# Six-axis arc welding robot arm, with torch

## Who needs it
- Builders of welding cells bolt the arm to their own floor plates and run it from their own cabinet. They must reach seams behind fixtures, and restart quickly after a knock.
- About 1,000 a year, middle price.

## Work
- Payload: 6 kg at the tool flange, torch included, centred up to 100 mm beyond its face and 100 mm off its axis.
- Reach: 1,374 mm, swivel axis to wrist centre.
- Axis speeds, floor to flange: 170, 190, 190, 370, 375 and 600°/s.
- Travel: swivel 300°, elbow 240°, tool one full turn, at least.
- Repeatability: ±0.1 mm at the wrist.
- Mass: 180 kg at most.

## What it fits
- Floor: four M12 bolts on 280 × 348 mm, two 10 mm dowels.
- Tool flange: ISO 9409-1-40-4-M6.
- Supply: three-phase 200 V, motors 3,250 W together.
- Cabinet plugs: heavy-duty, size 10B with 24 pins and size 32A with 50; 6 mm gas hose.
- The customer's wire feeder rides on the arm and swings freely: 5 kg, centred within 100 mm of its mount. Its bracket has a 14 mm spigot and four M5 screws on a 29 mm circle.
- Torch: 1.2 mm wire, M6 contact tips, M10 × 1 cable end, 300 A, 15 l/min of gas at 0.5 bar.

## Surroundings and safety
- IP54, among weld spatter.
- Motor and encoder cables run inside the arm; the welding lead may run outside.
- A knocked torch stops the arm and returns to its place. A hand's push of 150 N does no damage.
- No bare metal at welding voltage (up to 113 V) behind the gas nozzle.
- Every axis holds when power fails.

## Service
- Motors, brakes and encoders of the three main axes are changed without taking the arm apart.

The designer's answer:

## What the load asks of each axis

J1 to J6 run from swivel to tool. The worst case is the arm stretched level, with payload and feeder. Link masses are estimates.

| Axis | Needed to hold | Drive, rated |
|---|---|---|
| J2 | 370 N m | 410 N m |
| J3 | 130 N m | 220 N m |
| J4 | 24 N m | 34 N m |
| J5 | 24 N m | 25 N m |
| J6 | 6 N m | 11 N m |

- J2 is the sum of mass × lever, with elbow and feeder taken at their farthest: arm 13 × 0.30, elbow 15.5 × 0.67, forearm 6.7 × 0.97, wrist 3 × 1.31, payload 6 × 1.55 and feeder 5 × 0.73, about 37.7 kg m.
- J5 carries 6 kg at 0.344 m, which is 20 N m, and about 3.5 N m of wrist.
- J1 lifts nothing. About 50 kg m² at 330 N m reaches 170°/s in half a second.

## Decisions

**1. The elbow's drive sits at the elbow.** A motor at the shoulder with a parallel link would take about 8 kg off the elbow, or 45 N m off J2. But a parallelogram folds flat within 180°, and the brief wants 240°. By the estimated masses, J2 can spare the torque. Links of 570 and 621 mm, with offsets of 170 and 130 mm, give 170 + 570 + √(130² + 621²) = 1,374.5 mm.

**2. The cables pass through the middle of the joints.** An ordinary servo on the shoulder axis blocks its centre, and the harness must then loop round a joint of 245° in the spatter. So J2 and J3 have frameless motors behind hollow cycloidal reducers of 121 to 1, with 36 mm bores. An acetal pipe stands still in each bore. The 12 mm trunk is clipped at both its ends, and a coil of one and a half turns in the arm's hub takes up the travel, mostly in bending.

**3. The lower arm is carried on one side.** A fork would need a second bearing in the cables' way. The reducers' angular contact bearings carry the overhang. Eight M10 screws hold the arm to J2: at 48 kN each, 8 × 48 kN × 0.15 × 52 mm gives 3,000 N m by friction, against a drive peak of 1,030. Hard washers spread that preload over the aluminium. The arm is a hollow casting with 8 mm walls, about 165 mm wide at the middle and bowed 60 mm rearward. 370 N m stresses it by less than 5 MPa, so strength doesn't set its size.

**4. The swivel is geared beside its cable pipe.** A 1,000 W servo drives a 26 to 102 tooth pair and a hollow reducer of 33 to 1: 3.18 N m × 129.5 × 0.8 = 330 N m. The servo stays a stock unit, and the 44 mm bore of the pipe stays free. The harness spreads its twist over 1.3 m, coiled in the base.

**5. The wrist motors sit close to their work.** J4 has a 200 W motor, a belt and a hollow strain wave unit of 50 to 1. J5's 100 W motor lies across the fork and drives 100 to 1 by belt. J6's motor lies in the wrist body. Driving J6 from the forearm would shorten the wrist, but needs nested shafts and bevel gears with play. The price is 210 mm from bend axis to flange, which takes 12 N m of J5's 25 at full payload.

**6. The torch gives way and comes back.** A friction clamp would yield too, but stay where it was pushed. Here a 1,180 N spring draws three V-grooves onto three balls at 16 mm radius. The seat tips over two balls at 1,180 N × 8 mm = 9.4 N m, or over one at 19 N m, which is 27 to 54 N at the nozzle. It gives 8°, 49 mm at the nozzle, and a plunger switch opens the stop circuit early in that travel.

**7. Live metal is wrapped.** Body, nut and neck carry the welding current. Phenolic laminate covers body and nut. The copper neck runs in PTFE inside a steel jacket that carries no voltage. Its 147 mm² carries 300 A at 2 A/mm².

**8. The weight stays low.** Base and turret are grey iron, which is cheap and stiff, and hardly costs the drives anything there. The cast links above them are aluminium A356-T6.

**9. Main axes have stops outside their travel.** J2 meets two urethane buffers. J1 and J3 meet sleeved soft steel pins, which are meant to bend in a crash before a casting breaks, and are renewed; the strength of their bosses is still to be worked out. J5 meets its own fork: folded up, a cast lip of about 165 g across the throat, two degrees past its travel; folded down, the throat's lower edge, one degree past. J4 and J6 have only the controller's limits.

## Making, at 1,000 a year

- **Sand casting, then milling:** base, turret, links, connector box, and the covers of shoulder, elbow and wrist. Patterns pay at this volume, dies for such large links wouldn't. The shapes have about 1° of draft, cores, and machined faces wherever links pass closely.
- **Injection moulding:** hood, top cover and cable covers in flame-retardant ABS, 2.5 to 3 mm thick and drafted; joint pipes in acetal.
- **Laser cutting:** motor plates, bridges, panel, lid and rear cover, all flat.
- **Turning and milling:** shafts, motor housings, flange, holder, torch and the turret's two small covers. The torch's neck and jacket are bent tubes. Each motor housing has its stator and bearing seats bored in one chucking, so they run true.
- **Hobbing and case-hardening:** the swivel's gear pair.
- **Bought:** reducers, motors, brakes, encoders, belts, bearings, seals, connectors, stop pins, buffers, switch and contact tips.

## Assembly and service

1. Fit stop pin and connector box to the base. Bolt the J1 reducer into the turret, lower both on and bolt from below. Add cable pipe and motor.
2. Build the J2 drive on the bench, slide it into the turret and add its bridge. Bolt on the arm and push in the pipe.
3. Build the elbow with its J3 and J4 drives, and bolt it to the arm.
4. Add forearm, fork and wrist body.
5. Draw in the harness, and clip it with each axis at mid-travel.
6. Plug and fit the J6 drive, then close the covers.
7. Add bracket, holder and torch. Set the axes with pins in the zero holes.

For service, the J1 motor lifts out under the hood. At J2 and J3, encoder, brake and motor come out on the cover's side, with the reducer in place and the arm propped. The trunk must first be unplugged, unsoldered from the fittings on the elbow's rear cover and drawn back, and the bridge taken off.

## Check against the brief

- **Payload:** holding isn't shown yet. J2 needs 370 of 410 N m and J5, the tightest, 24 of 25, both on estimated masses. The links must be weighed and the sums redone before release; J5's heating in quick cycles is to be tested.
- **Reach:** met, at 1,374.5 mm. A forearm of 620 mm would fall half a millimetre short.
- **Speeds:** J1, J4, J5 and J6 are within their motors' limits; J5's motor turns at 6,875 of 7,000 rpm. J2 and J3 need 3,830 rpm from their windings. Windings and reducers are to be tested at these speeds.
- **Travel:** met; 340°, 265° and 420°.
- **Repeatability:** to be tested. The swivel gears' 0.2 mm of play alone is 0.2 / 76.5 / 33 × 1,374 = 0.11 mm at the wrist, or ±0.055 mm.
- **Mass:** 163 kg estimated, of 180 allowed; to be confirmed by weighing the first arm.
- **Floor, flange, plugs, supply:** met; M12 holes on 280 × 348 mm with two 10 mm dowel holes, four M6 on a 40 mm circle, sockets 10B with 24 pins and 32A with 50, and a 6 mm gas union; motors total 3,250 W.
- **Torch fittings:** met; liner and tip for 1.2 mm wire, M6 tip thread, M10 × 1 cable end.
- **Feeder:** met; its pivot has a 14 mm bore and four M5 threads on 29 mm. It turns on two ball bearings, the nearer loaded by 0.3 kN of some 2.3, and is in the J2 sum.
- **Gas:** met; the narrowest passage in the torch, 7 mm², passes 15 l/min at 35 m/s, which takes a few hundredths of a bar.
- **300 A:** the neck carries 2 A/mm², but the brass diffuser has only about 40 mm² at its gas holes, or 7.5 A/mm²; heating to be tested. The collar's soft solder is the part to watch: it melts at 221°C.
- **IP54:** gaskets, seals and sealant are provided; to be tested.
- **Cables inside:** met. Life of the coils, above all the small one at J5, to be tested.
- **Knock:** stop and return are provided; accuracy of return to be tested.
- **150 N push:** to be tested. The neck sees 150 N × 0.27 m = 40 N m, or 110 MPa. In the bend plane the push puts 87 N m on J5, whose drive peaks at 57, so the wrist may be forced round. It then meets the fork just outside its travel. The lip bears 40 mm from the axis, so it takes 87 / 0.040 = 2.2 kN. That bends the wrist's 5.5 mm wall, 44 mm wide inside, by about 60 MPa, and the casting yields at some 165. The throat's lower edge bears farther out and takes less. Whether brake and reducer bear the slipping is part of the test.
- **Bare live metal:** met, once the torch cable's boot covers the top.
- **Power failure:** J2 and J3 met, 5 N m × 121 = 605 N m. The other axes' brakes, inside their bought motors, are to be tested.
- **Service:** met, with the trunk unsoldered and drawn back at J2 and J3.
- **Price:** not costed; reducers, frameless motors and castings must be priced first.

Two more points stay open. With the arm folded, the controller must keep the torch off the turret; the buyer has to say whether his cabinet can. The elbow's stop pin lies level and is held by its press fit alone: its grip under repeated knocks must be worked out, or a retaining screw added.

design.py (build123d, millimetres) builds the pieces and their assembly, and ends with product, the parts list, where each made piece names the folder of its shop programs. Its other words: bodies: what moves as one, the first standing still; joins: how the copies of a body hold; joints: a tree, each at 0 in the pose drawn; stops: copies that meet at the end of a range; couples: gears, screws, belts and cables; followers: pushed along until they touch; springs: their two ends; order: each copy with the way it comes from, and how far; show: about six seconds of the product at work; stands: false if it is held, hung or bolted down; mounted: what a wall, door or bench holds; yearly: how many are made in a year; spec: the ratings, loads, sizes and flows of such a product; drives: what moves each axis; tools: tool points with their payload; unit: two parts of one bought reducer or screw; harnesses: wires and cables with their ends, holds and runs, cut to length; tolerances: datums, sizes and fits that matter, by piece. Part 1 of 5:

FILE: design.py
"""Six-axis arc welding robot, 6 kg at 1,374 mm, with a bowed lower arm and an external torch."""

import math
from collections import namedtuple
from functools import cache
from itertools import pairwise

from build123d import *


# ---------------------------------------------------------------- axes
SHOULDER_OFFSET, SHOULDER_HEIGHT = 170, 415
ARM_LENGTH, ELBOW_OFFSET, FOREARM_LENGTH = 570, 130, 621
WRIST_OFFSET, WRIST_LENGTH = 50, 210
POSE = {"J1": 62, "J2": 65, "J3": -55.5, "J4": 0, "J5": -71.6, "J6": 0}
TRAVEL = {"J1": (-170, 170), "J2": (-155, 90), "J3": (-85, 180), "J4": (-190, 190), "J5": (-105, 130), "J6": (-210, 210)}
SHOULDER = (-SHOULDER_OFFSET, SHOULDER_HEIGHT)  # x, z on the turret
ELBOW = (0, ARM_LENGTH)  # x, z on the lower arm
ROLL = (0, ELBOW_OFFSET)  # y, z on the elbow housing
TWIST = (0, -WRIST_OFFSET)  # y, z on the wrist body
DRAFT = math.tan(math.radians(1.1))
RUNNING_GAP = 2  # between the faces of two links

# ---------------------------------------------------------------- base and connector box
FOOT_X, FOOT_HALF, FOOT_T = (-141, 176), 199, 22
FOOT_RELIEF, RELIEF_H, LID_RECESS = (-30, 115), 5, 294
FLOOR_HOLES = [(x, y) for x in (-122, 158) for y in (-174, 174)]
FLOOR_DOWELS = [(121, -179), (121, 179)]
DRUM_R, DRUM_TOP, DRUM_WALL = 167, 148, 12
BOX_HALF, BOX_TOP, BOX_BOTTOM = 125, 132, 7
BOX_BROW, BOX_END, BOX_SLOPE, BOX_WALL, BOX_ROUND = 198, 286, 47.5, 6, 3.5
BOX_FOOT, BOX_ACCESS, BOX_TAB = 16, 14, (14, 36, 2)  # its inner feet, the key's way to them, and length, top and rise of the corner tabs

# ---------------------------------------------------------------- turret
SKIRT_R, SKIRT_Z = 189, (150, 218)
TURRET_FAR = 64
SHOULDER_R, SHOULDER_NEAR, JOINT_FAR = 101, -100, 70
SHOULDER_COVER_R, SHOULDER_COVER_H = 96, 48
HATCH_X, HATCH_Z, HATCH_FACE = (-120, -28), (219, 344), -186
BLOCK_X, BLOCK_FACE, BLOCK_BOTTOM = (90, 187), -166, 167
HOOD_SEAT, HOOD_TOP, HOOD_X, HOOD_Y = 282, 375, (22, 182), (-85, 50)
LEDGE = 246  # the turret's far side stays below the arm
EYE_POSTS, EYE_SEAT = [(2, -114), (2, 46)], 417

# ---------------------------------------------------------------- lower arm
ARM_NEAR, ARM_PARTING, ARM_EDGE, ARM_FAR, ARM_WALL = 72, 100, 118, 146, 8
ARM_HUBS = (99, 77)
ARM_BACK, ARM_HOLLOW = 850, 560  # radii of the two bowed edges
PANEL_X, PANEL_Z = (-1, 113), (236, 370)
ARM_PADS, PAD_HALF, PAD_FACE = [(-5, 131), (10, 468)], (25, 14), ARM_NEAR - 2
ARM_DISC, DISC_FACE = (-15, 97, 15), ARM_NEAR - 0.5

# ---------------------------------------------------------------- elbow housing
ELBOW_FRONT, ELBOW_REAR, ELBOW_TOP, ELBOW_SIDE, ELBOW_FAR = -149, 70, 192, -70, 67
ELBOW_R, ELBOW_NEAR = 81, -88
ELBOW_COVER_R, ELBOW_COVER_H = 76, 47
FEEDER_PIVOT, PIVOT_FACE, PIVOT_HEAD = (42, 157), -62, (40, 1, 8)  # the head's diameter and faces
PIVOT_DEPTH, PIVOT_SPACER, PIVOT_BOSS, FEEDER_BOLTS = 4, 14, 35, (29, 4, 5)
RIB_X, RIB_Z = (-91, -8), (91, 131)
PIVOT_BEADS, ROOF_THREAD = [((12, 161), (33, 184)), ((7, 177), (13, 184))], (44, 15)

# ---------------------------------------------------------------- forearm and wrist
TUBE_ROOT, TUBE_END, ROOT_HALF, WAIST_R = -160, -451, 51, 40
COLLAR_HALF, COLLAR_T, CHEEK_ROUND = 43, 14, 3.5
FORK_R, FORK_SPAN, FORK_HALF, FORK_GAP, FORK_POCKET = 50, 120, 54, 34, 44
WRIST_COVER_H, WRIST_COVER_TOP, SCALLOP = 32, 21, 14
WRIST_HALF, WRIST_HUB, BARREL_HALF, BARREL_X, BARREL_END = 32, 44, 40, -82, -132

# ---------------------------------------------------------------- torch
TORCH_TOP, TORCH_LEAN, TORCH_BEND = (-238, 119), 13, 31
NECK_KNEE, NECK_R, TORCH_TIP = 247, 70, 163
JACKET_D, JACKET_WALL = 19.05, 0.8  # 3/4 inch outer tube
NECK_D, NECK_WALL, NECK_SEAT = 15.875, 3.9, 15.9  # the live 5/8 inch tube inside it
HOLDER_X = 46

# ---------------------------------------------------------------- where each link stands
ON_BASE = Rot(0, 0, -POSE["J1"])
ON_TURRET = Location()
ON_ARM = Pos(SHOULDER[0], 0, SHOULDER[1]) * Rot(0, POSE["J2"], 0)
ON_ELBOW = ON_ARM * Pos(0, 0, ARM_LENGTH) * Rot(0, POSE["J3"], 0)
ON_FOREARM = ON_ELBOW * Pos(0, 0, ELBOW_OFFSET)
ON_FORK = ON_FOREARM * Pos(-FOREARM_LENGTH, 0, 0)
ON_WRIST = ON_FORK * Rot(0, POSE["J5"], 0)
SLOPE = Pos(BOX_BROW, 0, BOX_TOP) * Rot(0, BOX_SLOPE, 0)  # on the base: x runs down the slope
TORCH = Pos(TORCH_TOP[0], 0, TORCH_TOP[1]) * Rot(0, 90 - TORCH_LEAN, 0)  # on the wrist: z runs up the torch
ON_TORCH = ON_WRIST * TORCH
ON_NOZZLE = ON_TORCH * Pos(0, 0, -NECK_KNEE) * Rot(0, 180 - TORCH_BEND, 0)  # z runs from the knee to the arc

# ---------------------------------------------------------------- drives
# A reducer's flange seats on z = 0 and its output face looks up. Bolt rings are (circle, count, thread).
Reducer = namedtuple("Reducer", "od flange bolts body depth height output output_bolts bore shaft hub hub_length hub_bolts back_bolts")
REDUCER = {
    1: Reducer(222, 18, (202, 8, 10), 182, 22, 45, 156, (124, 8, 10), 58, 66, 86, 8, (72, 6, 5), None),
    2: Reducer(190, 18, (175, 12, 8), 160, 26, 40, 134, (104, 8, 10), 36, 45, 70, 6, (60, 6, 4), (144, 6, 6)),
    3: Reducer(145, 16, (135, 12, 5), 124, 26, 40, 104, (84, 8, 8), 36, 45, 78, 0, (70, 6, 4), (110, 6, 6)),
    4: Reducer(115, 9, (102, 12, 4), 90, 27.5, 21, 76, (57, 12, 4), 29, 35, 42, 6, (35.5, 6, 3), None),
    5: Reducer(76, 7, (68, 8, 3), 60, 4, 22, 50, (38, 8, 3), 0, 8, 8, 15, None, None),
    6: Reducer(62, 8, (54.5, 8, 3), 46, 12, 17, 38, (18, 6, 3), 0, 8, 18, 20, None, None),
}
SEAT = {1: 130, 2: 35, 3: 35, 4: -132, 5: -51, 6: -173}  # where each reducer's flange lies along its axis
RIM_DROP = 3 + RUNNING_GAP  # a case's rim lies so far under the output face, which enters its seat by 3
# The shoulder's and the elbow's units hold their own grease: a main seal, and a shaft seal at each end of the hollow input.
INPUT_SEAL, HUB_T, HUB_ROOM, HUB_PILOT = (45, 60, 7), 8, 80, 50  # DIN 3760; the input's flange, its recess in the case, and the rotor's spigot
PORT_RING = 14  # mean diameter of the O-ring round each of their grease ports
Frameless = namedtuple("Frameless", "od stack winding gap bore rim")
FRAMELESS = {2: Frameless(115, 25, 6.5, 87, 72, 2.8), 3: Frameless(85, 23, 5.5, 63, 51, 2.2)}
STACK_TOP, MOTOR_FLOOR, MOTOR_BACK, MOTOR_FLANGE = -43, -78, -88, 8
MOTOR_BARREL = {j: m.od + 11 for j, m in FRAMELESS.items()}
LEAD_Z, LEAD_HOLE = {j: STACK_TOP - m.stack - 5 for j, m in FRAMELESS.items()}, 8  # where the stator's leads leave the housing
BRAKE_D, BRAKE_BACK, ENCODER_D, ENCODER_BACK, TAIL_BOLTS = 96, -106, 88, -116, (74, 3, 4)
LEAD_ANGLE, BRAKE_ANGLE, ENCODER_ANGLE = 240, 30, 80  # where the leads and the two sockets lie
SHAFT_END, ENCODER_FLAT, ENCODER_SCREWS, ENCODER_SCREW_Z = -124, 19.5, (0, 90), -120.5  # two set screws hold the encoder's hub on flats
PILOT, PILOT_LENGTH, FLOAT = 53, 2.2, 0.5  # brake and encoder are centred on spigots; the 6809 bearings float endways
THIN_BEARING, PIVOT_BEARING = (45, 58, 7), (20, 32, 7)  # 6809 and 6804
THIN_SEAT, PIVOT_SEAT, PLAY = THIN_BEARING[1] - 0.02, PIVOT_BEARING[1] - 0.02, 0.1  # N7 for pressed outer rings, F8 for the three large reducers
PIVOT_FLOOR, BORE_GROOVE = PIVOT_DEPTH + 2 * PIVOT_BEARING[2] + PIVOT_SPACER, (33.7, 1.3)  # DIN 472
# A servo motor's flange lies on z = 0 and its shaft points up.
Servo = namedtuple("Servo", "side length spigot circle thread flange shaft reach key")
SERVO = {80: Servo(80, 144, 70, 90, 5, 8, 19, 34.5, 6), 60: Servo(60, 100, 50, 70, 4, 7, 11, 28, 4), 40: Servo(40, 96, 30, 46, 4, 5, 8, 25, 3)}
GEAR_MODULE, PINION_TEETH, GEAR_TEETH, BACKLASH = 1.5, 26, 102, 0.1
GEAR_FACE = -REDUCER[1].depth - REDUCER[1].hub_length
PINION_Z, GEAR_Z = (8, 19, 35), (GEAR_FACE - 18, GEAR_FACE - 4, GEAR_FACE + 3)  # ends of hub and teeth
SWIVEL_MOTOR_X = GEAR_MODULE * (PINION_TEETH + GEAR_TEETH) / 2
BASE_DECK, TURRET_DECK, ARM_PLATE = (70, 88), (186, 198), 89
SWIVEL_PIPE, JOINT_PIPE, ROLL_PIPE = 50, 34, 27
SWIVEL_SEAL = (SWIVEL_PIPE, 72, 8)  # DIN 3760
Belt = namedtuple("Belt", "pitch width teeth driven driver land groove")  # groove: width and depth in the pulley
BELT = {4: Belt(5, 9, 52, 36, 24, 0.57, (3.3, 2.2)), 5: Belt(3, 6, 108, 22, 20, 0.38, (2, 1.3))}


def pitch_radius(belt, teeth):
    return teeth * belt.pitch / math.tau


def centres(belt):
    """The distance between the pulleys at which the belt is taut."""
    a, b = pitch_radius(belt, belt.driven), pitch_radius(belt, belt.driver)
    free = belt.teeth * belt.pitch - math.pi * (a + b)
    return (free + math.sqrt(free**2 - 8 * (a - b) ** 2)) / 4


def polar(r, angle, at=(0, 0)):
    return (at[0] + r * math.cos(math.radians(angle)), at[1] + r * math.sin(math.radians(angle)))


def ring(circle, count, start=None, at=(0, 0)):
    return [polar(circle / 2, (180 / count if start is None else start) + 360 * k / count, at) for k in range(count)]


def grid(us, vs):
    return [(u, v) for u in us for v in vs]


PLATE_T, PANEL_T, LID_T, REAR_T = 4.76, 1.9, 1.52, 4.76
ROLL_MOTOR_ANGLE, ROLL_PLATE_X, ROLL_BELT_X = 59, -79, -94.5
ROLL_WEB_X, ROLL_WEB_TOP, ROLL_SEAT_R = (-93, -83), 144, (34, 54)  # the web across the elbow housing, and the faced horseshoe on it that carries the motor plate
ROLL_PULLEY_T, ROLL_PULLEY_HUB = 12, 2  # width of its teeth, and the hub behind them
ROLL_MOTOR = polar(centres(BELT[4]), ROLL_MOTOR_ANGLE, ROLL)
BEND_MOTOR, BEND_BELT_Y = (centres(BELT[5]), 0), -66.5
TO_FAR, TO_NEAR, TO_FRONT, TO_REAR, DOWN = Rot(-90, 0, 0), Rot(90, 0, 0), Rot(0, -90, 0), Rot(0, 90, 0), Rot(180, 0, 0)
CASE = {
    1: ON_TURRET * Pos(0, 0, SEAT[1]) * DOWN,
    2: ON_TURRET * Pos(SHOULDER[0], SEAT[2], SHOULDER[1]) * TO_FAR * Rot(0, 0, 60),
    3: ON_ELBOW * Pos(0, SEAT[3], 0) * TO_FAR * Rot(0, 0, -90),
    4: ON_ELBOW * Pos(SEAT[4], *ROLL) * TO_FRONT,
    5: ON_FORK * Pos(0, SEAT[5], 0) * TO_FAR,
    6: ON_WRIST * Pos(SEAT[6], *TWIST) * TO_FRONT,
}
OUTPUT = {
    1: ON_BASE * Pos(0, 0, SEAT[1]) * DOWN,
    2: ON_ARM * Pos(0, SEAT[2], 0) * TO_FAR,
    3: ON_ARM * Pos(0, SEAT[3], ARM_LENGTH) * TO_FAR,
    4: CASE[4],
    5: ON_WRIST * Pos(0, SEAT[5], 0) * TO_FAR,
    6: CASE[6],
}
MOTOR = {
    1: ON_TURRET * Pos(SWIVEL_MOTOR_X, 0, TURRET_DECK[1]) * DOWN,
    4: ON_ELBOW * Pos(ROLL_PLATE_X + PLATE_T, *ROLL_MOTOR) * TO_FRONT,
    5: ON_FORK * Pos(BEND_MOTOR[0], -FORK_POCKET, 0) * TO_NEAR,
    6: ON_WRIST * Pos(BARREL_END, *TWIST) * TO_FRONT,
}
MOTOR_SIZE = {1: 80, 4: 60, 5: 40, 6: 40}

# ---------------------------------------------------------------- covers and fittings
GASKET_T, GASKET = 1, 0.8  # rubber gaskets of the thick metal covers, free and fitted
FOAM_T, FOAM = 3, 2  # foam strips of the connector box, free and fitted
# The moulded covers, the arm panel, the base lid and all screws that pierce a wall are bedded on sealant, which isn't drawn
HATCH_MID, HATCH_COVER, HATCH_T = (sum(HATCH_X) / 2, sum(HATCH_Z) / 2), (40, 56), 8
ON_HATCH = ON_TURRET * Pos(HATCH_MID[0], HATCH_FACE - GASKET, HATCH_MID[1]) * TO_NEAR
BOARD_HALF, BOARD_T, BOARD_POST, BOARD_HOLES = (26, 42), 1.6, 6, grid((-21, 21), (-37, 37))
BOARD_SOCKETS = {"J1": (10, -9), "J2": (10, 3), "J3": (10, 15), "J4": (10, 27)}  # trunk, swivel, shoulder, upper axes
CELL_X = -14
ON_BOARD = ON_HATCH * Pos(0, 0, -BOARD_POST) * Rot(0, 180, 0)
ON_SIDE_COVER = ON_TURRET * Pos(sum(BLOCK_X) / 2, BLOCK_FACE - GASKET, HOOD_SEAT - 41) * TO_NEAR
ON_SHOULDER_COVER = ON_TURRET * Pos(SHOULDER[0], SHOULDER_NEAR - GASKET, SHOULDER[1]) * TO_NEAR * Rot(0, 0, 30)
ON_ELBOW_COVER = ON_ELBOW * Pos(0, ELBOW_NEAR - GASKET, 0) * TO_NEAR * Rot(0, 0, -30)
ON_CABLE_COVER = [ON_ARM * Pos(0, ARM_FAR, z) * TO_FAR for z in (0, ARM_LENGTH)]
ON_WRIST_COVER = [ON_FORK * Pos(0, -FORK_HALF - GASKET, 0) * TO_NEAR, ON_FORK * Pos(0, FORK_HALF + GASKET, 0) * TO_FAR]
ON_REAR_COVER = ON_ELBOW * Pos(GASKET, 0, 0)
ON_PIVOT = ON_FORK * Pos(0, FORK_POCKET, 0) * TO_FAR
ON_FEEDER = ON_ELBOW * Pos(FEEDER_PIVOT[0], PIVOT_FACE, FEEDER_PIVOT[1]) * TO_NEAR
ON_SLOPE = ON_BASE * SLOPE
ON_HOLDER = ON_TORCH * Pos(HOLDER_X, 0, 0)
Connector = namedtuple("Connector", "at length width height gland gland_z")
SIGNAL, POWER = Connector((72, -37), 73, 43, 68, 36, 48), Connector((62, 46), 80, 57, 66, 52, 39)
GAS_INLET = (98, -92)  # on the slope
GAS_OUTLET, FEEDER_SOCKET, STOP_SOCKET, SENSE_FUSE = (-14, 100), (20, 99), (-24, 76), (0, 76)  # y, z on the elbow's rear cover
REAR_FITTINGS = [(10, 1, GAS_OUTLET), (20, 1.5, FEEDER_SOCKET), (12, 1, STOP_SOCKET), (12, 1, SENSE_FUSE)]  # thread, pitch, place
BOX_FITTINGS = [(10, 1, GAS_INLET)]
GREASE_NIPPLE, GREASE_OUTLET = (52, -58), (43, 33)  # the swivel gear's inlet, and its vent for the first fill
GREASE_WAY, DRAIN, DRAIN_PLUG, DRAIN_Z = 5, 10, 8, 77.5  # ports through the reducers' carriers, and their M10 x 1 drain plugs
PORT_R = {j: REDUCER[j].output_bolts[0] / 2 for j in (1, 2, 3)}

# ---------------------------------------------------------------- stops, each met one degree past the travel
# Swivel and elbow: a soft steel pin in a reamed seat. It holds the drive's peak, and bends in a crash before a casting breaks.
StopPin = namedtuple("StopPin", "at d length sunk sleeve")
SWIVEL_STOP, SWIVEL_POST, SWIVEL_LUG = StopPin((135, 0), 20, 65, 27, 16), 108, 18
ELBOW_STOP, STOP_SLEEVE = StopPin((-33, 480), 16, 45, 30, 13), 24
ELBOW_STOP_SEAT = ELBOW_STOP.d - 0.03  # P7 for the ISO 2338 m6 pin, which lies level and is held by its fit alone
STOP_TRACK, STOP_TRACK_Y = [(0, 0), (95, 0), (95, 62), (62, 96), (23.2, 110)], 55  # where the elbow's pin runs behind the housing
# Shoulder: two urethane buffers on solid bosses, square to the arm's edge.
BUFFER_D, BUFFER_H, BUFFER_THREAD, BUFFER_STUD = 50, 20, 10, 20
BUFFERS = {"back": Pos(0, 98, 250), "forward": Pos(-168, 98, 253) * Rot(0, -50, 0)}

# ---------------------------------------------------------------- breakaway holder
# A spring draws three V-grooves of the holder onto three balls of the stem. Any knock tips it over one or two balls, and so presses the switch.
CUP_Z, CUP_D, CUP_BORE, CUP_LID, SEAT_T = (-64, -20), 48, 32, 9, 7
BALL_D, BALL_R, BALL_Z, BALL_ANGLES = 8, 16, -22, (60, 180, 300)
GROOVE_DEPTH, GROOVE_RUN = BALL_Z + BALL_D / math.sqrt(2) - CUP_Z[1], 2  # flanks at 45 degrees
SPIDER_Z, SPIDER_HUB, LOBE_R, LOBE_ROOM = (-29, -21.5), 27, 5.3, 7.2
BREAKAWAY = 8  # degrees, 49 mm at the nozzle; the switch opens at the first
LOBE_FLOOR = round(BALL_Z - (1.5 * BALL_R + LOBE_R) * math.sin(math.radians(BREAKAWAY)) - (BALL_Z - SPIDER_Z[0]) * math.cos(math.radians(BREAKAWAY)), 1)
SPRING_OD, SPRING_WIRE, SPRING_COILS, SPRING_FREE, SPRING_FITTED = 28, 5, 4, 49, 40  # 1,180 N: it tips at 9.4 to 19 N m, 27 to 54 N across the nozzle
SPRING_FLOOR, STEM_END, STEM_NECK, BOOT_SEAT = SPIDER_Z[0] - SPRING_FITTED, SPIDER_Z[0] - 2, 14, 22
SWITCH_Z, PLUNGER_D, PLUNGER_STROKE = (CUP_Z[0] - CUP_LID - 7, STEM_END - 6), 4, 5
CLAMP_TOP, CLAMP_HALF, SLEEVE_D, STEM_D = -33, 23, 28, 12
NECK_KEY, NECK_KEY_H, COLLAR_Z = 6, 3, (-101, -95)  # the tooth that indexes the bent neck
NECK_TOOTH = NECK_KEY - 0.02
GAS_BORE = 8
BRACKET_T, TONGUE_T, CRANK_HALF, CRANK_FOOT = 22, 18, 12, 24
CRANK_WEB, CRANK_BLEND = 9, 4  # half width of its arm, and the blend to the boss round the stem
TOOL_CIRCLE, TOOL_RECESS, TOOL_RIM, TOOL_DOWEL = 40, 25, 50, 6  # ISO 9409-1-40-4-M6


def clip_at(link, centre, to_screw, up):
    return link * Location(Plane(centre, to_screw, up))


CLIP_T, CLIP_W, TRUNK, ARM_TRUNK = 1.5, 12, 14, 12
# Behind the shoulder's and the elbow's drive a steel bridge, screwed to the casting, carries a clip and holds the joint pipe in its eye
BRIDGE_X, BRIDGE_HALF, BRIDGE_T, BRIDGE_EYE, BRIDGE_TIE = 34, {2: 68, 3: 50}, 6.35, 21, -33
BRIDGE_ENDS = {j: [(BRIDGE_X, -half), (BRIDGE_X, half)] for j, half in BRIDGE_HALF.items()}
DRUM_RIM = {2: SHOULDER_NEAR - SEAT[2], 3: ELBOW_NEAR - SEAT[3]}
BRIDGE_TOP, CLIP_POST = DRUM_RIM[2] - BRIDGE_T, DRUM_RIM[3] - DRUM_RIM[2]
# The trunk lies still in that pipe, and is clipped again on its horn inside the arm's hub. From there a coil round the pipe takes the travel in bending
HORN_TOP, HORN_T, HORN_ANGLE, COIL_R = ARM_FAR - 9 - SEAT[2], 3, 45, 42
ON_HORN = {j: CASE[j] * Rot(0, 0, HORN_ANGLE) * Pos(0, 0, HORN_TOP) for j in FRAMELESS}
# At the bend axis a post on a boss of the wrist body stands through the hollow pivot, and carries the clip of a like coil under the cover
WRIST_BOSS, WRIST_BOSS_FACE, WRIST_POST, WRIST_POST_AT, POST_THREAD, WRIST_TRUNK = 26, -15, 70, (-7, -2), 10, 5
ON_POST = ON_WRIST * Pos(WRIST_POST_AT[0], WRIST_BOSS_FACE, WRIST_POST_AT[1]) * TO_FAR * Rot(0, 0, -135)
ON_BEND_CLIP = ON_FORK * Pos(92, FORK_POCKET, 8.5) * TO_FAR * Rot(0, 0, -140)  # both clips point along the coil
CLIPS = {  # bundle size and place of each cable clip
    "base": (TRUNK, clip_at(ON_BASE, (100, 0, 29.5), (0, 1, 0), (0, 0, -1))),
    "turret": (TRUNK, clip_at(ON_TURRET, (-40, 0, 285), (-0.8, 0, -0.6), (0, -1, 0))),
    "shoulder": (ARM_TRUNK, clip_at(CASE[2], (BRIDGE_X, 0, BRIDGE_TOP - ARM_TRUNK / 2 - CLIP_T), (0, -1, 0), (0, 0, -1))),
    "shoulder coil": (ARM_TRUNK, clip_at(ON_HORN[2], (COIL_R, 0, ARM_TRUNK / 2 + CLIP_T), (-1, 0, 0), (0, 0, 1))),
    "arm low": (ARM_TRUNK, clip_at(ON_ARM, (50, 120, 268), (1, 0, 0), (0, -1, 0))),
    "arm high": (ARM_TRUNK, clip_at(ON_ARM, (50, 120, 338), (1, 0, 0), (0, -1, 0))),
    "elbow coil": (ARM_TRUNK, clip_at(ON_HORN[3], (COIL_R, 0, ARM_TRUNK / 2 + CLIP_T), (-1, 0, 0), (0, 0, 1))),
    "elbow": (ARM_TRUNK, clip_at(CASE[3], (BRIDGE_X, 0, BRIDGE_TOP - ARM_TRUNK / 2 - CLIP_T), (0, -1, 0), (0, 0, -1))),
    "roll": (6.5, clip_at(ON_ELBOW, (-24, *ROLL), (0, -1, 0), (0, 0, 1))),
    "bend": (WRIST_TRUNK, clip_at(ON_BEND_CLIP, (9.5, 0, 4), (-1, 0, 0), (0, 0, 1))),
    "wrist": (WRIST_TRUNK, clip_at(ON_POST, (9.5, 0, WRIST_POST + 4), (-1, 0, 0), (0, 0, 1))),
}


def clip_screw(size):
    """Where a clip's screw stands beside the bundle, and the face that the clip lies on."""
    return size / 2 + CLIP_T + 5.5, -size / 2 - CLIP_T


# ---------------------------------------------------------------- screws
PITCH = {3: 0.5, 4: 0.7, 5: 0.8, 6: 1, 8: 1.25, 10: 1.5, 12: 1.75}
TAP_DRILL = {3: 2.5, 4: 3.3, 5: 4.2, 6: 5, 8: 6.8, 10: 8.5, 12: 10.2}
CLEARANCE = {3: 3.4, 4: 4.5, 5: 5.5, 6: 6.6, 8: 9, 10: 11}
COUNTERBORE = {3: 6.5, 4: 8.2, 5: 9.5, 6: 11, 8: 14.5, 10: 17.5}
CAP_HEAD = {3: (5.5, 2.5), 4: (7, 3), 5: (8.5, 4), 6: (10, 5), 8: (13, 6), 10: (16, 8)}  # ISO 4762: head, key
BUTTON_KEY = {3: 2, 4: 2.5, 5: 3}  # ISO 7380
# Heads bear at "at" and look toward "way" in the frame "on"; grip is what they clamp. Cap screws are class 12.9, set with threadlocker.
Bolts = namedtuple("Bolts", "body on way at points d length grip button", defaults=[False])


def bolt_ring(body, on, way, at, bolts, length, grip):
    return Bolts(body, on, way, at, ring(*bolts[:2]), bolts[2], length, grip)


def case_bolts(j, body, length):
    r = REDUCER[j]
    return bolt_ring(body, CASE[j], "+z", r.flange, r.bolts, length, r.flange)


def output_bolts(j, body, length, grip):
    return bolt_ring(body, OUTPUT[j], "+z", REDUCER[j].height + grip, REDUCER[j].output_bolts, length, grip)


def input_bolts(j, length, grip):
    """Their tips end inside the turning hub, 2 or more from the reducer's case."""
    r = REDUCER[j]
    return bolt_ring(f"J{j} input", CASE[j], "-z", -r.depth - r.hub_length - grip, r.hub_bolts, length, grip)


def motor_bolts(j, body, length):
    s = SERVO[MOTOR_SIZE[j]]
    return bolt_ring(body, MOTOR[j], "-z", -s.flange, (s.circle, 4, s.thread), length, s.flange)


def socket_bolts(c):
    return Bolts("base", ON_SLOPE, "+z", 4, grid([c.at[0] + k * (c.length / 2 + 5) for k in (-1, 1)], [c.at[1] + k * (c.width / 2 - 5.5) for k in (-1, 1)]), 4, 10, 4, True)


WRIST_COVER_HOLES = [(-44.3, 0), (36, 44.3), (36, -44.3), polar(44.3, 43, (FORK_SPAN, 0)), polar(44.3, -43, (FORK_SPAN, 0))]
BASE_EARTH, ARM_EARTH, WASHER_T = (34, -34), (26, 26), 0.5
NOSE_HOLES = grid((-35, 35), (-35, 35))
HUB_WASHER = {2: (10.5, 20, 2), 3: (8.4, 16, 1.6)}  # ISO 7089, 300 HV: 210 MPa on the aluminium
BOLTS = {
    "base lid": Bolts("base", ON_BASE, "-z", RELIEF_H - LID_T, ring(278, 6), 5, 10, LID_T, True),
    "box": Bolts("base", ON_BASE, "+z", FOOT_T + BOX_FOOT, [(159, -109), (169, -92), (169, 92), (159, 109)], 6, 25, BOX_FOOT),
    "signal socket": socket_bolts(SIGNAL),
    "power socket": socket_bolts(POWER),
    "J1 pipe": Bolts("base", ON_BASE, "-z", BASE_DECK[0] - 4, ring(64, 4), 5, 12, 4),
    "base earth": Bolts("base", ON_BASE, "-z", BASE_DECK[0] - WASHER_T, [BASE_EARTH], 4, 8, WASHER_T),
    "arm earth": Bolts("arm", ON_ARM, "+y", ARM_PLATE + WASHER_T, [ARM_EARTH], 4, 8, WASHER_T),
    "J1 output": output_bolts(1, "base", 30, 15),
    "J1 case": case_bolts(1, "turret", 35),
    "J1 input": input_bolts(1, 16, 10),
    "J1 motor": motor_bolts(1, "turret", 20),
    "grease outlet": Bolts("turret", ON_TURRET, "+z", TURRET_DECK[1] + 1, [GREASE_OUTLET], 6, 10, 1),
    "pinion": Bolts("J1 motor", MOTOR[1], "+z", 37, [(0, 0)], 5, 12, 2.5),
    "J2 case": case_bolts(2, "turret", 35),
    "J3 case": case_bolts(3, "elbow", 25),
    "J2 output": output_bolts(2, "arm", 30, 14 + HUB_WASHER[2][2]),
    "J3 output": output_bolts(3, "arm", 25, 14 + HUB_WASHER[3][2]),
    **{f"J{j} input": input_bolts(j, 12, 6) for j in (2, 3)},
    **{f"J{j} housing": bolt_ring(body, CASE[j], "-z", -REDUCER[j].depth - MOTOR_FLANGE, REDUCER[j].back_bolts, 16, MOTOR_FLANGE) for j, body in ((2, "turret"), (3, "elbow"))},
    **{f"J{j} tail": Bolts(body, CASE[j], "-z", ENCODER_BACK, ring(*TAIL_BOLTS[:2], 20), 4, 35, MOTOR_BACK - ENCODER_BACK) for j, body in ((2, "turret"), (3, "elbow"))},
    **{f"J{j} bridge": Bolts(body, CASE[j], "-z", BRIDGE_TOP, BRIDGE_ENDS[j], 5, 14, BRIDGE_T) for j, body in ((2, "turret"), (3, "elbow"))},
    "J4 case": case_bolts(4, "elbow", 16),
    "J4 output": output_bolts(4, "forearm", 12, 7),
    "J4 input": input_bolts(4, 16, ROLL_PULLEY_T - 2 + ROLL_PULLEY_HUB),
    "J4 motor": motor_bolts(4, "elbow", 12),
    "J4 plate": Bolts("elbow", ON_ELBOW, "+x", ROLL_PLATE_X + PLATE_T, [(33, 106), (-29, 102), (2, 83)], 5, 16, PLATE_T),
    "tube root": Bolts("forearm", ON_FOREARM, "-x", TUBE_ROOT - 10, grid((-39, 39), (-39, 39)), 8, 18, 10),
    "tube collar": Bolts("forearm", ON_FOREARM, "+x", TUBE_END + COLLAR_T, grid((-35.5, 35.5), (-35.5, 35.5)), 6, 25, COLLAR_T),
    "J5 case": bolt_ring("forearm", CASE[5], "-z", 0, REDUCER[5].bolts, 16, REDUCER[5].flange),
    "J5 output": output_bolts(5, "wrist", 12, 7),
    "J5 motor": motor_bolts(5, "forearm", 10),
    "J5 plate": Bolts("forearm", ON_FORK, "-y", -FORK_POCKET - PLATE_T, [(124, -30.5), (124, 30.5), (94, 12)], 4, 12, PLATE_T),
    "wrist pivot": Bolts("forearm", ON_PIVOT, "+z", 4, ring(68, 4), 3, 12, 4),
    "nose": Bolts("wrist", ON_WRIST, "-x", BARREL_END - 10, [(y, z - WRIST_OFFSET) for y, z in NOSE_HOLES], 5, 20, 10),
    "J6 motor": motor_bolts(6, "wrist", 12),
    "J6 case": case_bolts(6, "wrist", 16),
    "J6 output": output_bolts(6, "flange", 16, 11),
    "bracket": Bolts("flange", ON_WRIST, "-x", -WRIST_LENGTH - 15, ring(TOOL_CIRCLE, 4, at=TWIST), 6, 25, 15),
    "crank": Bolts("flange", ON_WRIST, "-x", -WRIST_LENGTH - TONGUE_T - CRANK_FOOT, [(0, 2)], 8, 40, CRANK_FOOT),
    "stem clamp": Bolts("flange", ON_HOLDER, "-y", -CRANK_WEB, [(-15, 16)], 4, 16, CRANK_WEB + 1),
    "holder seat": Bolts("torch", ON_HOLDER, "+z", CUP_Z[1] + SEAT_T, [polar(19, angle + side) for angle in BALL_ANGLES for side in (-45, 45)], 3, 16, SEAT_T, True),
    "holder lid": Bolts("torch", ON_HOLDER, "-z", CUP_Z[0] - CUP_LID, ring(40, 4), 4, 20, CUP_LID),
    "torch clamp": Bolts("torch", ON_TORCH, "-x", -20, grid((-18.3, 18.3), (-57, -40)), 4, 30, 21),
    "hood": Bolts("turret", ON_TURRET, "+z", HOOD_SEAT + 4, grid((100, 172), (HOOD_Y[0] - 6.5, HOOD_Y[1] + 6.5)), 5, 12, 4, True),
    "hatch": Bolts("turret", ON_HATCH, "+z", HATCH_T - 3, grid((-33, 33), (-49, 49)), 4, 12, HATCH_T - 3 + GASKET, True),
    "board": Bolts("turret", ON_BOARD, "+z", BOARD_T, BOARD_HOLES, 3, 6, BOARD_T, True),
    "side cover": Bolts("turret", ON_SIDE_COVER, "+z", 3, grid((-36, 36), (-30, 30)), 5, 12, 3 + GASKET),
    "shoulder cover": Bolts("turret", ON_SHOULDER_COVER, "+z", 32, ring(2 * SHOULDER_COVER_R - 22, 4), 4, 40, 32 + GASKET),
    "elbow cover": Bolts("elbow", ON_ELBOW_COVER, "+z", 32, ring(2 * ELBOW_COVER_R - 20, 4), 4, 40, 32 + GASKET),
    "arm panel": Bolts("arm", ON_ARM, "-y", ARM_NEAR - 1 - PANEL_T, grid((PANEL_X[0] + 8, PANEL_X[1] - 8), (PANEL_Z[0] + 8, PANEL_Z[1] - 8)), 4, 10, PANEL_T, True),
    **{f"cable cover {k + 1}": Bolts("arm", on, "+z", 3, ring(137, 4), 4, 10, 3, True) for k, on in enumerate(ON_CABLE_COVER)},
    "top cover": Bolts("elbow", ON_ELBOW, "+z", ELBOW_TOP + 3, [(-128, 48), (-100, -50), (39.5, 40), (-36, -50)], 4, 10, 3, True),
    "rear cover": Bolts("elbow", ON_REAR_COVER, "+x", ELBOW_REAR + REAR_T, grid((-44, 46), (60, 114)), 4, 12, REAR_T + GASKET, True),
    **{f"wrist cover {k + 1}": Bolts("forearm", on, "+z", 4, WRIST_COVER_HOLES, 3, 10, 4 + GASKET) for k, on in enumerate(ON_WRIST_COVER)},
    **{
        f"{name} clip": Bolts(body, CLIPS[name][1], "+z", clip_screw(CLIPS[name][0])[1] + 2 * CLIP_T, [(clip_screw(CLIPS[name][0])[0], 0)], 4, 12 if "coil" in name else 10, 2 * CLIP_T)
        for name, body in zip(CLIPS, ("base", "turret", "turret", "turret", "arm", "arm", "elbow", "elbow", "elbow", "forearm", "wrist"))
    },
}

# ---------------------------------------------------------------- dowels and zero holes
# A dowel stands across the face "at" of the frame "on", and reaches "low" below it along the axis.
Dowels = namedtuple("Dowels", "body on axis at points d length low")
DOWELS = {
    "J1": Dowels("base", OUTPUT[1], "z", REDUCER[1].height, [(0, PORT_R[1])], 10, 20, 10),
    "J2": Dowels("arm", OUTPUT[2], "z", REDUCER[2].height, [(0, PORT_R[2])], 10, 20, 8),
    "J3": Dowels("arm", OUTPUT[3], "z", REDUCER[3].height, [(0, PORT_R[3])], 8, 20, 8),
    "root": Dowels("forearm", ON_FOREARM, "x", TUBE_ROOT, [(0, 44)], 4, 10, 5),
    "collar": Dowels("forearm", ON_FOREARM, "x", TUBE_END, [(0, 38)], 4, 10, 5),
    "J6": Dowels("flange", OUTPUT[6], "z", REDUCER[6].height, [(-14, 0), (14, 0)], 5, 12, 6),
    "crank": Dowels("flange", ON_WRIST, "x", -WRIST_LENGTH - TONGUE_T, [(-6, -10), (6, 10)], 5, 12, 6),
    "sleeve": Dowels("torch", ON_TORCH, "x", SLEEVE_D / 2, [(0, -48)], 4, 10, 1.8),
}
# Each axis has a reamed hole on both of its links. At the axis's zero a gauge's two pins enter them; at the shoulder one pin passes through both.
ZERO_PIN = 4
ZERO_HOLES = {  # mouth, way in and depth, in the piece
    "Base": [((DRAFT * (140 - FOOT_T) - DRUM_R, 0, 140), (1, 0, 0), 6)],
    "Turret": [((-SKIRT_R, 0, 158), (1, 0, 0), 6), ((SHOULDER[0] + 3.5, JOINT_FAR, SHOULDER[1] + 107), (0, -1, 0), 31)],
    "Lower arm": [((3.5, ARM_NEAR, 107), (0, 1, 0), 5), ((0.4 - ARM_HUBS[1], 81, ARM_LENGTH), (1, 0, 0), 5)],
    "Elbow housing": [((0.2 - ELBOW_R, 60, 0), (1, 0, 0), 4), ((-136, ELBOW_SIDE, ELBOW_OFFSET), (0, 1, 0), 5)],
    "Roll hub": [((0, 0.5 - ROOT_HALF, 23.5), (0, 1, 0), 5)],
    "Wrist fork": [((0, -40, FORK_R), (0, 0, -1), 5), ((164, 8, COLLAR_HALF), (0, 0, -1), 5)],
    "Wrist body": [((0, -20, WRIST_HUB - 0.4), (0, 0, -1), 5)],
    "Wrist nose": [((0, -38, -20), (0, 1, 0), 5)],
    "Tool flange": [((0, -33, 25), (0, 1, 0), 5)],
    "Flange bracket": [((-WRIST_LENGTH - 10, -33, TWIST[1]), (0, 1, 0), 5)],
}


# ================================================================ sketches and features
CUT, KEEP = Mode.SUBTRACT, Mode.INTERSECT
WAY = {"x": Vector(1, 0, 0), "y": Vector(0, 1, 0), "z": Vector(0, 0, 1)}


def level(axis, at):
    """The sketch plane across an axis. Its coordinates are y, z across x; x, z across y; x, y across z."""
    return {"x": Plane.YZ.offset(at), "y": Plane.XZ.offset(-at), "z": Plane.XY.offset(at)}[axis]


def corners(*points):
    """The circles that round a polygon of (u, v, radius), given anticlockwise."""
    circles = []
    for k, (u, v, r) in enumerate(points):
        a = (Vector(u, v) - Vector(points[k - 1][:2])).normalized()
        b = (Vector(points[(k + 1) % len(points)][:2]) - Vector(u, v)).normalized()
        r = math.copysign(r, a.cross(b).Z)
        centre = Vector(u, v) + Vector(-a.Y - b.Y, a.X + b.X) * (r / (1 + a.dot(b)))
        circles.append((centre.X, centre.Y, r))
    return circles


def rect(u0, u1, v0, v1, r=0):
    return corners((u0, v0, r), (u1, v0, r), (u1, v1, r), (u0, v1, r))


def square(half, r=0, at=(0, 0)):
    return rect(at[0] - half, at[0] + half, at[1] - half, at[1] + half, r)


def outline(circles, inset=0):
    """The sketch that a band makes round circles (u, v, radius), anticlockwise; a negative radius is a hollow."""
    circles = [(Vector(u, v), r - inset) for u, v, r in circles]
    with BuildSketch() as sketch:
        if len(circles) == 1:
            with Locations(circles[0][0]):
                Circle(circles[0][1])
        else:
            pairs = list(zip(circles, circles[1:] + circles[:1]))
            normals = [math.atan2((q - p).Y, (q - p).X) - math.acos(max(-1, min(1, (r - s) / (q - p).length))) for (p, r), (q, s) in pairs]
            on = lambda centre, r, angle: centre + Vector(math.cos(angle), math.sin(angle)) * r
            with BuildLine():
                for k, ((p, r), (q, s)) in enumerate(pairs):
                    if abs(r) > 1e-6:
                        swept = (normals[k] - normals[k - 1]) % math.copysign(math.tau, r)
                        ThreePointArc(on(p, r, normals[k - 1]), on(p, r, normals[k - 1] + swept / 2), on(p, r, normals[k]))
                    Line(on(p, r, normals[k]), on(q, s, normals[k]))
            make_face()
    return sketch.sketch


def prism(axis, circles, a, b, mode=Mode.ADD, inset=0, on=Location()):
    """Extrudes an outline from a to b along an axis."""
    face = level(axis, a) * outline(circles, inset)
    add(extrude(face, abs(b - a), WAY[axis] * math.copysign(1, b - a), mode=Mode.PRIVATE).moved(on), mode=mode)


def tapered(axis, circles, *levels, mode=Mode.ADD, ends=(0, 0)):
    """Lofts an outline through levels of (place, inset); ends are the edge radii of its first and last face."""
    solid = loft([level(axis, at) * outline(circles, inset) for at, inset in levels], ruled=True, mode=Mode.PRIVATE).solid()
    for (at, _), radius in zip((levels[0], levels[-1]), ends):
        if radius:
            solid = solid.fillet(radius, [e for e in solid.edges() if abs((e @ 0.5).dot(WAY[axis]) - at) < 1e-4])
    add(solid, mode=mode)


def drafted(axis, circles, a, b, parting=0, mode=Mode.ADD, ends=(0, 0), inset=0):
    """An outline from a to b, full size at the parting and with draft away from it."""
    stops = [a, parting, b] if min(a, b) < parting < max(a, b) else [a, b]
    tapered(axis, circles, *[(at, inset + abs(at - parting) * DRAFT) for at in stops], mode=mode, ends=ends)


def rod(axis, d, a, b, at=((0, 0),), mode=Mode.ADD, on=Location()):
    """Round bosses or holes of diameter d from a to b along an axis."""
    with BuildSketch(level(axis, a)) as sketch:
        with Locations(*at):
            Circle(d / 2)
    add(extrude(sketch.sketch, abs(b - a), WAY[axis] * math.copysign(1, b - a), mode=Mode.PRIVATE).moved(on), mode=mode)


def turned(axis, profile, at=(0, 0), mode=Mode.ADD, on=Location()):
    """Revolves a closed profile of (diameter, place) about an axis."""
    base = level(axis, 0)
    origin = base.from_local_coords(at)
    with BuildSketch(Plane(origin, base.x_dir, base.x_dir.cross(WAY[axis]))) as sketch:
        with BuildLine():
            Polyline(*[(d / 2, t) for d, t in profile], close=True)
        make_face()
    add(revolve(sketch.sketch, Axis(origin, WAY[axis]), mode=Mode.PRIVATE).moved(on), mode=mode)


def seat(axis, d, mouth, floor, at=(0, 0), lead=0.5):
    """A bored seat with a lead-in chamfer at its mouth."""
    step = math.copysign(lead, floor - mouth)
    turned(axis, [(0, mouth), (d + 2 * lead, mouth), (d, mouth + step), (d, floor), (0, floor)], at, CUT)


ORING_CORD, ORING_GROOVE = 2, (2.7, 1.6)  # width and depth of the groove


def ring_groove(d, z):
    """The groove for an O-ring in a spigot of diameter d."""
    width, depth = ORING_GROOVE
    turned("z", [(d - 2 * depth, z - width / 2), (d + 1, z - width / 2), (d + 1, z + width / 2), (d - 2 * depth, z + width / 2)], mode=CUT)


def eased(profile, size=0.5):
    """A turned profile with a chamfer on each square outside corner."""
    points = [Vector(d / 2, t) for d, t in profile]
    sense = sum(p.cross(q).Z for p, q in zip(points, points[1:] + points[:1]))
    out = []
    for k, p in enumerate(points):
        a, b = p - points[k - 1], points[(k + 1) % len(points)] - p
        c = min(size, 0.3 * a.length, 0.3 * b.length)
        square_corner = p.X > 0 and abs(a.dot(b)) < 1e-9 and a.cross(b).Z * sense > 0 and c >= 0.2
        out += [p - a.normalized() * c, p + b.normalized() * c] if square_corner else [p]
    return [(2 * p.X, p.Y) for p in out]


def thread(axis, d, face, depth, at=((0, 0),), on=Location()):
    """Blind tapped holes; depth is signed along the axis, and the tap drill goes two pitches further."""
    rod(axis, d, face - math.copysign(0.01, depth), face + depth, at, CUT, on)
    rod(axis, TAP_DRILL[d], face, face + depth + math.copysign(2 * PITCH[d], depth), at, CUT, on)


def seen_from(frame, on):
    return Location() if frame is None else frame.inverse() * on


def tapped(name, frame=None, through=0):
    """The threads for a set of screws, in the piece that stands at frame; through is the wall that they pierce."""
    b = BOLTS[name]
    into = -int(b.way[0] + "1")
    face = b.at + into * b.grip
    if through:
        rod(b.way[1], b.d, face - into * 0.01, face + into * (through + 0.01), b.points, CUT, seen_from(frame, b.on))
    else:
        thread(b.way[1], b.d, face, into * math.ceil(b.length - b.grip + 1.5 * PITCH[b.d]), b.points, seen_from(frame, b.on))


def clearance(name, frame=None, sunk=0):
    """The clearance holes for a set of screws; sunk is the depth of a counterbore."""
    b = BOLTS[name]
    out = int(b.way[0] + "1")
    rod(b.way[1], CLEARANCE[b.d], b.at + out * 0.01, b.at - out * (b.grip + 0.01), b.points, CUT, seen_from(frame, b.on))
    if sunk:
        rod(b.way[1], COUNTERBORE[b.d], b.at, b.at + out * sunk, b.points, CUT, seen_from(frame, b.on))


def dowel_holes(name, side, frame=None):
    """Mouth, way in and depth of a set of dowels' holes, in the piece above (1) or below (-1) their face."""
    p = DOWELS[name]
    on, depth = seen_from(frame, p.on), (p.length - p.low if side > 0 else p.low) + 0.2
    return [((on * Pos(level(p.axis, p.at).from_local_coords(at))).position, (on * Pos(WAY[p.axis] * side)).position - on.position, depth) for at in p.points]


def reamed(d, holes):
    for mouth, way, depth in holes:
        rod("z", d, -0.5, depth, mode=CUT, on=Location(Plane(mouth, z_dir=way)))


def dowelled(name, side, frame=None, through=0):
    reamed(DOWELS[name].d, [(mouth, way, through or depth) for mouth, way, depth in dowel_holes(name, side, frame)])


def zero_holes(piece):
    reamed(ZERO_PIN, ZERO_HOLES[piece])


def bridge_bosses(j, frame, wall):
    """Keeps two bosses for the clip's bridge out of a drum's room."""
    for x, y in BRIDGE_ENDS[j]:
        out = (wall + 3) / math.hypot(x, y)
        prism("z", [(x, y, 7), (x * out, y * out, 13)], DRUM_RIM[j] - 4, DRUM_RIM[j] + 15, CUT, on=seen_from(frame, CASE[j]))


def clip_boss(name, frame, height, mode=Mode.ADD):
    size, on = CLIPS[name]
    x, z = clip_screw(size)
    prism("z", rect(-5, x + 7, -7, 7, 4), z, z - height, mode, on=seen_from(frame, on))


def spur_teeth(teeth):
    """The sketch of an involute wheel of 20 degrees, with a tooth on +x."""
    pitch = GEAR_MODULE * teeth / 2
    base, tip, root = pitch * math.cos(math.radians(20)), pitch + GEAR_MODULE, pitch - 1.25 * GEAR_MODULE
    unwound = lambda r: math.sqrt(max(r / base, 1) ** 2 - 1) - math.acos(min(base / r, 1))
    half = lambda r: math.degrees(math.pi / (2 * teeth) - BACKLASH / (2 * pitch) + unwound(pitch) - unwound(r))
    with BuildSketch() as wheel:
        with BuildLine():
            for k in range(teeth):
                angle, step = 360 * k / teeth, 360 / teeth
                ThreePointArc(*[polar(r, angle - half(r)) for r in (root, pitch, tip)])
                Line(polar(tip, angle - half(tip)), polar(tip, angle + half(tip)))
                ThreePointArc(*[polar(r, angle + half(r)) for r in (tip, pitch, root)])
                Line(polar(root, angle + half(root)), polar(root, angle + step - half(root)))
        make_face()
    return wheel.sketch


def pulley_grooves(belt, teeth, a, b):
    """Cuts the round-bottomed grooves of a toothed pulley from a to b along z."""
    width, depth = belt.groove
    floor = pitch_radius(belt, teeth) - belt.land - depth
    with BuildSketch(level("z", a)) as grooves:
        with PolarLocations(floor + width, teeth):
            SlotOverall(2 * width, width)
    extrude(grooves.sketch, b - a, mode=CUT)


# ================================================================ outer bodies of the links and covers
@cache
def base_skin():
    with BuildPart() as base:
        drafted("z", rect(*FOOT_X, -FOOT_HALF, FOOT_HALF, 10), 0, FOOT_T, FOOT_T)
        drafted("z", [(0, 0, DRUM_R)], 0, DRUM_TOP, FOOT_T)
        prism("y", corners((FOOT_RELIEF[0] - 6, -1, 0), (FOOT_RELIEF[1] + 6, -1, 0), (FOOT_RELIEF[1], RELIEF_H, 3), (FOOT_RELIEF[0], RELIEF_H, 3)), -210, 210, CUT)
    return base.part

@cache
def box_skin(wall=0):
    """The connector box before the drum is cut from it; with a wall, its room."""
    with BuildPart() as box:
        drafted("z", rect(100 - 4 * wall, BOX_END - wall, wall - BOX_HALF, BOX_HALF - wall, 4 if wall else 6), BOX_BOTTOM + wall, BOX_TOP - wall, FOOT_T)
        if not wall:
            split(bisect_by=Plane(SLOPE), keep=Keep.BOTTOM)
            fillet(set(box.faces().filter_by(lambda f: f.normal_at().Z > 0.5).edges()), BOX_ROUND)
            length, top, rise = BOX_TAB
            drafted("z", rect(BOX_END - length, BOX_END - 1, -BOX_HALF - rise, BOX_HALF + rise, 2), BOX_BOTTOM, top, FOOT_T)
        split(bisect_by=Plane(SLOPE).offset(-wall), keep=Keep.BOTTOM)
    return box.part


def turret_cone(wall):
    """The ruled body that rises from the skirt to the shoulder drum."""
    r, z = SKIRT_R - wall, SKIRT_Z[1]
    rim = lambda angle: (r * math.cos(math.radians(angle)), r * math.sin(math.radians(angle)), z)
    near, far = SHOULDER_NEAR - SHOULDER_COVER_H + 1 + wall, TURRET_FAR - 2 - wall
    (x0, z0), (x1, z1) = (-233 + wall, 339 + wall), (-90 - 0.8 * wall, 470 - 0.8 * wall)
    foot = Wire([Edge.make_three_point_arc(rim(a), rim((a + b) / 2), rim(b)) for a, b in pairwise((222, *range(315, 406, 15), 498, 582))])
    head = Wire.make_polygon([(x0, near, z0), *[(x1, near + (far - near) * k / 6, z1) for k in range(7)], (x0, far, z0)])
    return Solid.make_loft([foot, head], ruled=True)


@cache
def turret_skin():
    with BuildPart() as turret:
        add(turret_cone(0))
        prism("x", corners((TURRET_FAR, LEDGE + 3, 8), (220, LEDGE, 0), (220, 520, 0), (TURRET_FAR, 520, 0)), -300, 300, CUT)  # way of the arm
        rod("z", 2 * SKIRT_R, *SKIRT_Z)
        drafted("y", [(*SHOULDER, SHOULDER_R + 1)], SHOULDER_NEAR, JOINT_FAR)
        # hatch frame, brow and lifting posts
        drafted("y", rect(*HATCH_X, *HATCH_Z, 9), -110, HATCH_FACE, -110, inset=-1.4)
        rod("y", 2 * SHOULDER_COVER_R + 3, SHOULDER_NEAR, -200, [SHOULDER], CUT)
        rod("y", 22, SHOULDER_NEAR, -200, [(-84, 463), (-234, 340)], CUT)  # the brow's feather edges are blunted
        prism("z", rect(-14, HOOD_X[0] + 10, HOOD_Y[0], TURRET_FAR - 4, 5), 330, HOOD_TOP)
        rod("z", 27, 300, EYE_SEAT, EYE_POSTS[:1])
        prism("z", rect(-15, 19, 32, TURRET_FAR - 1, 5), 340, EYE_SEAT)
        # seat of the hood, and the motor block under it
        prism("z", corners((HOOD_X[0] - 2, HOOD_Y[0] - 2, 6), (70, HOOD_Y[0] - 2, 3), (70, HOOD_Y[0] - 15, 6), (300, HOOD_Y[0] - 15, 0), (300, 100, 0), (HOOD_X[0] - 2, 100, 0)), HOOD_SEAT, 500, CUT)
        x0, x1 = BLOCK_X
        prism("y", corners((x0, 200, 4), (123, 200, 2), (123, BLOCK_BOTTOM, 2), (x1, BLOCK_BOTTOM, 4), (x1, HOOD_SEAT, 3), (x0, HOOD_SEAT, 3)), BLOCK_FACE, TURRET_FAR)
        prism("y", rect(62, x0 + 10, 240, HOOD_SEAT), BLOCK_FACE + 14, TURRET_FAR)
        for on in BUFFERS.values():
            rod("z", BUFFER_D, 0, -52, on=on)
        prism("y", rect(SHOULDER[0] - 6, SHOULDER[0] + 13, 505, 528, 2), 40, JOINT_FAR)  # lug of the shoulder's zero hole
    return turret.part


@cache
def hood_skin(wall=0):
    with BuildPart() as hood:
        tapered("z", rect(*HOOD_X, *HOOD_Y, 12), (HOOD_SEAT - wall, wall), (HOOD_TOP - wall, wall + 2))
        split(bisect_by=Plane((106, 0, HOOD_TOP), z_dir=(0.52, 0, 0.85)).offset(-wall), keep=Keep.BOTTOM)
        top = hood.faces().filter_by(lambda f: f.normal_at().Z > 0.5)
        fillet(set(top.edges()), 7 - wall)
    return hood.part


def bow(radius, side):
    """The circle of a bowed edge that touches both hubs of the lower arm."""
    a, b = (radius - side * r for r in ARM_HUBS)
    z = (a * a - b * b + ARM_LENGTH**2) / (2 * ARM_LENGTH)
    return (-math.sqrt(a * a - z * z) - 0.1, z, side * radius)


ARM_OUTLINE = [(0, 0, ARM_HUBS[0]), bow(ARM_BACK, 1), (*ELBOW, ARM_HUBS[1]), bow(ARM_HOLLOW, -1)]
PAD_OUTLINES = [rect(x - PAD_HALF[0], x + PAD_HALF[0], z - PAD_HALF[1], z + PAD_HALF[1], 5) for x, z in ARM_PADS]


@cache
def arm_skin():
    with BuildPart() as arm:
        tapered("y", ARM_OUTLINE, (ARM_NEAR, 0.6), (ARM_PARTING, 0), (ARM_EDGE, 0.4), (ARM_FAR - 2, 16), ends=(4, 6))  # far side
        for hub in ((0, 0), ELBOW):
            drafted("y", [(*hub, 75)], ARM_EDGE - 4, ARM_FAR, ARM_EDGE - 4)  # seats of the cable covers
        for pad in PAD_OUTLINES:
            tapered("y", pad, (ARM_NEAR, 0), (PAD_FACE, 1))
        tapered("y", rect(*PANEL_X, *PANEL_Z, 7), (ARM_NEAR, -1), (ARM_NEAR - 1, -0.5))
        prism("y", [ARM_DISC], ARM_NEAR, DISC_FACE)
        drafted("y", [(*ELBOW_STOP.at, 19)], ARM_NEAR, ARM_EDGE - 4, ARM_PARTING, ends=(1.5, 3))  # boss of the elbow's stop pin
    return arm.part


@cache
def elbow_skin():
    top, front, rear = ELBOW_TOP + 9, ELBOW_FRONT - 9, ELBOW_REAR + 9  # trimmed to the machined faces below
    with BuildPart() as elbow:
        drafted("y", corners((front, 88, 5), (-128, 86, 30), (-84, 36, 60), (-56, -12, 5), (40, 0, 5), (40, top, 5), (front, top, 5)), ELBOW_FAR, -52, JOINT_FAR)
        drafted("y", corners((-30, 20, 5), (rear, 20, 5), (rear, top, 5), (-30, top, 5)), ELBOW_FAR, PIVOT_FACE + 3, JOINT_FAR)
        with BuildPart(mode=Mode.PRIVATE) as case:
            prism("x", corners((18, 67, 9), (ELBOW_FAR, 92, 0), (ELBOW_FAR, ELBOW_TOP, 0), (ELBOW_SIDE, ELBOW_TOP, 9), (ELBOW_SIDE, 86, 9), (-30, 68, 9)), ELBOW_FRONT, 40)
            prism("y", corners((36, 60, 0), (60, 60, 0), (60, 200, 0), (-16, 200, 0)), -80, 80, CUT)
            prism("z", corners((ELBOW_FRONT - 1, ELBOW_SIDE - 1, 0), (ELBOW_FRONT + 8, ELBOW_SIDE - 1, 0), (ELBOW_FRONT - 1, ELBOW_SIDE + 8, 0)), 60, 200, CUT)
        add(case.part)
        prism("y", corners((ELBOW_FRONT, -50, 0), (ELBOW_REAR, -50, 0), (ELBOW_REAR, 172, 0), (52, ELBOW_TOP, 0), (ELBOW_FRONT, ELBOW_TOP, 0)), -100, 100, KEEP)
        drafted("y", corners((0, 124, 5), (64, 124, 12), (80, 142, 20), (80, 169, 20), (56, ELBOW_TOP - 1, 12), (0, ELBOW_TOP - 1, 5)), ELBOW_FAR - 1, PIVOT_FACE, JOINT_FAR)  # boss of the feeder pivot
        for bead in PIVOT_BEADS:
            tapered("y", [(*at, 2) for at in bead], (PIVOT_FACE, 0), (PIVOT_FACE - 1, 0.6))
        prism("y", corners(*[(*at, 3) for at in STOP_TRACK]), STOP_TRACK_Y, JOINT_FAR, CUT)
        drafted("y", [(0, 0, ELBOW_R)], JOINT_FAR, ELBOW_NEAR, JOINT_FAR)
        for x in RIB_X:
            tapered("y", [(x, RIB_Z[0], 10), (x, RIB_Z[1], 10)], (ELBOW_SIDE + 8, 0), (ELBOW_SIDE - 5, 1))
    return elbow.part


@cache
def top_cover_skin(wall=0):
    """A low crown with a ridge over the roll motor."""
    with BuildPart() as cover:
        tapered("z", corners((-122, -44, 14), (-22, -44, 14), (14, -14, 14), (33, -10, 14), (33, 65, 10), (-122, 65, 14)), (ELBOW_TOP - wall, wall), (ELBOW_TOP + 18, wall + 1), (ELBOW_TOP + 24 - wall, 6 + wall / 2))
        with BuildPart(mode=Mode.PRIVATE) as ridge:
            tapered("z", rect(-112, 28, 2, 61, 14), (ELBOW_TOP + 10, wall), (ELBOW_TOP + 46, wall + 5))
            prism("y", corners((-130, ELBOW_TOP, 0), (40, ELBOW_TOP, 0), (40, ELBOW_TOP + 16 - wall, 0), (-86, ELBOW_TOP + 42 - wall, 10), (-130, ELBOW_TOP + 22 - wall, 0)), -10, 80, KEEP)
        add(ridge.part)
    return cover.part


def flats(half, r):
    """A square across x whose upright sides have draft from z = 0."""
    lean = half * DRAFT
    return corners((lean - half, -half, r), (half - lean, -half, r), (half, 0, 0), (half - lean, half, r), (lean - half, half, r), (-half, 0, 0))


@cache
def tube_skin():
    with BuildPart() as tube:
        side = corners((TUBE_END + 5, 0, 0), (TUBE_ROOT - 5, 0, 0), (TUBE_ROOT - 5, 56, 0), (-188, 56, 40), (-252, WAIST_R, 120), (-348, WAIST_R, 200), (-400, 44, 100), (TUBE_END + 5, 44, 0))
        revolve(outline(side), Axis.X)
        prism("x", flats(ROOT_HALF - 1, 9), TUBE_END, TUBE_ROOT, KEEP)
        for y in (-1, 1):
            for z in (-1, 1):  # flutes for the root screws
                flute = [(29 * y, 29 * z, 9), (70 * y, 29 * z, 0), (70 * y, 70 * z, 0), (27.5 * y, 70 * z, 0)]
                prism("x", corners(*flute[:: y * z]), TUBE_ROOT, -270, CUT)
        prism("x", flats(ROOT_HALF, 9), TUBE_ROOT, TUBE_ROOT - 10)
        prism("x", flats(COLLAR_HALF, 7), TUBE_END, TUBE_END + COLLAR_T)
        turned("x", [(86.4, -414), (90, -412), (90, -416)], mode=CUT)  # seam
    return tube.part


FORK_OUTLINE = [(0, 0, FORK_R), (FORK_SPAN, 0, FORK_R)]
FORK_BACK = FOREARM_LENGTH + TUBE_END
# The lip above the throat stops the wrist two degrees past its travel, and the throat's lower edge one degree past the other end
FORK_THROAT = corners((-60, -60, 0), (111, -60, 0), (104, -35, 8), (104, -18, 4), (74, 4, 8), (79, 34, 6), (39.4, 37, 8), (41.3, 60, 0), (-60, 60, 0))
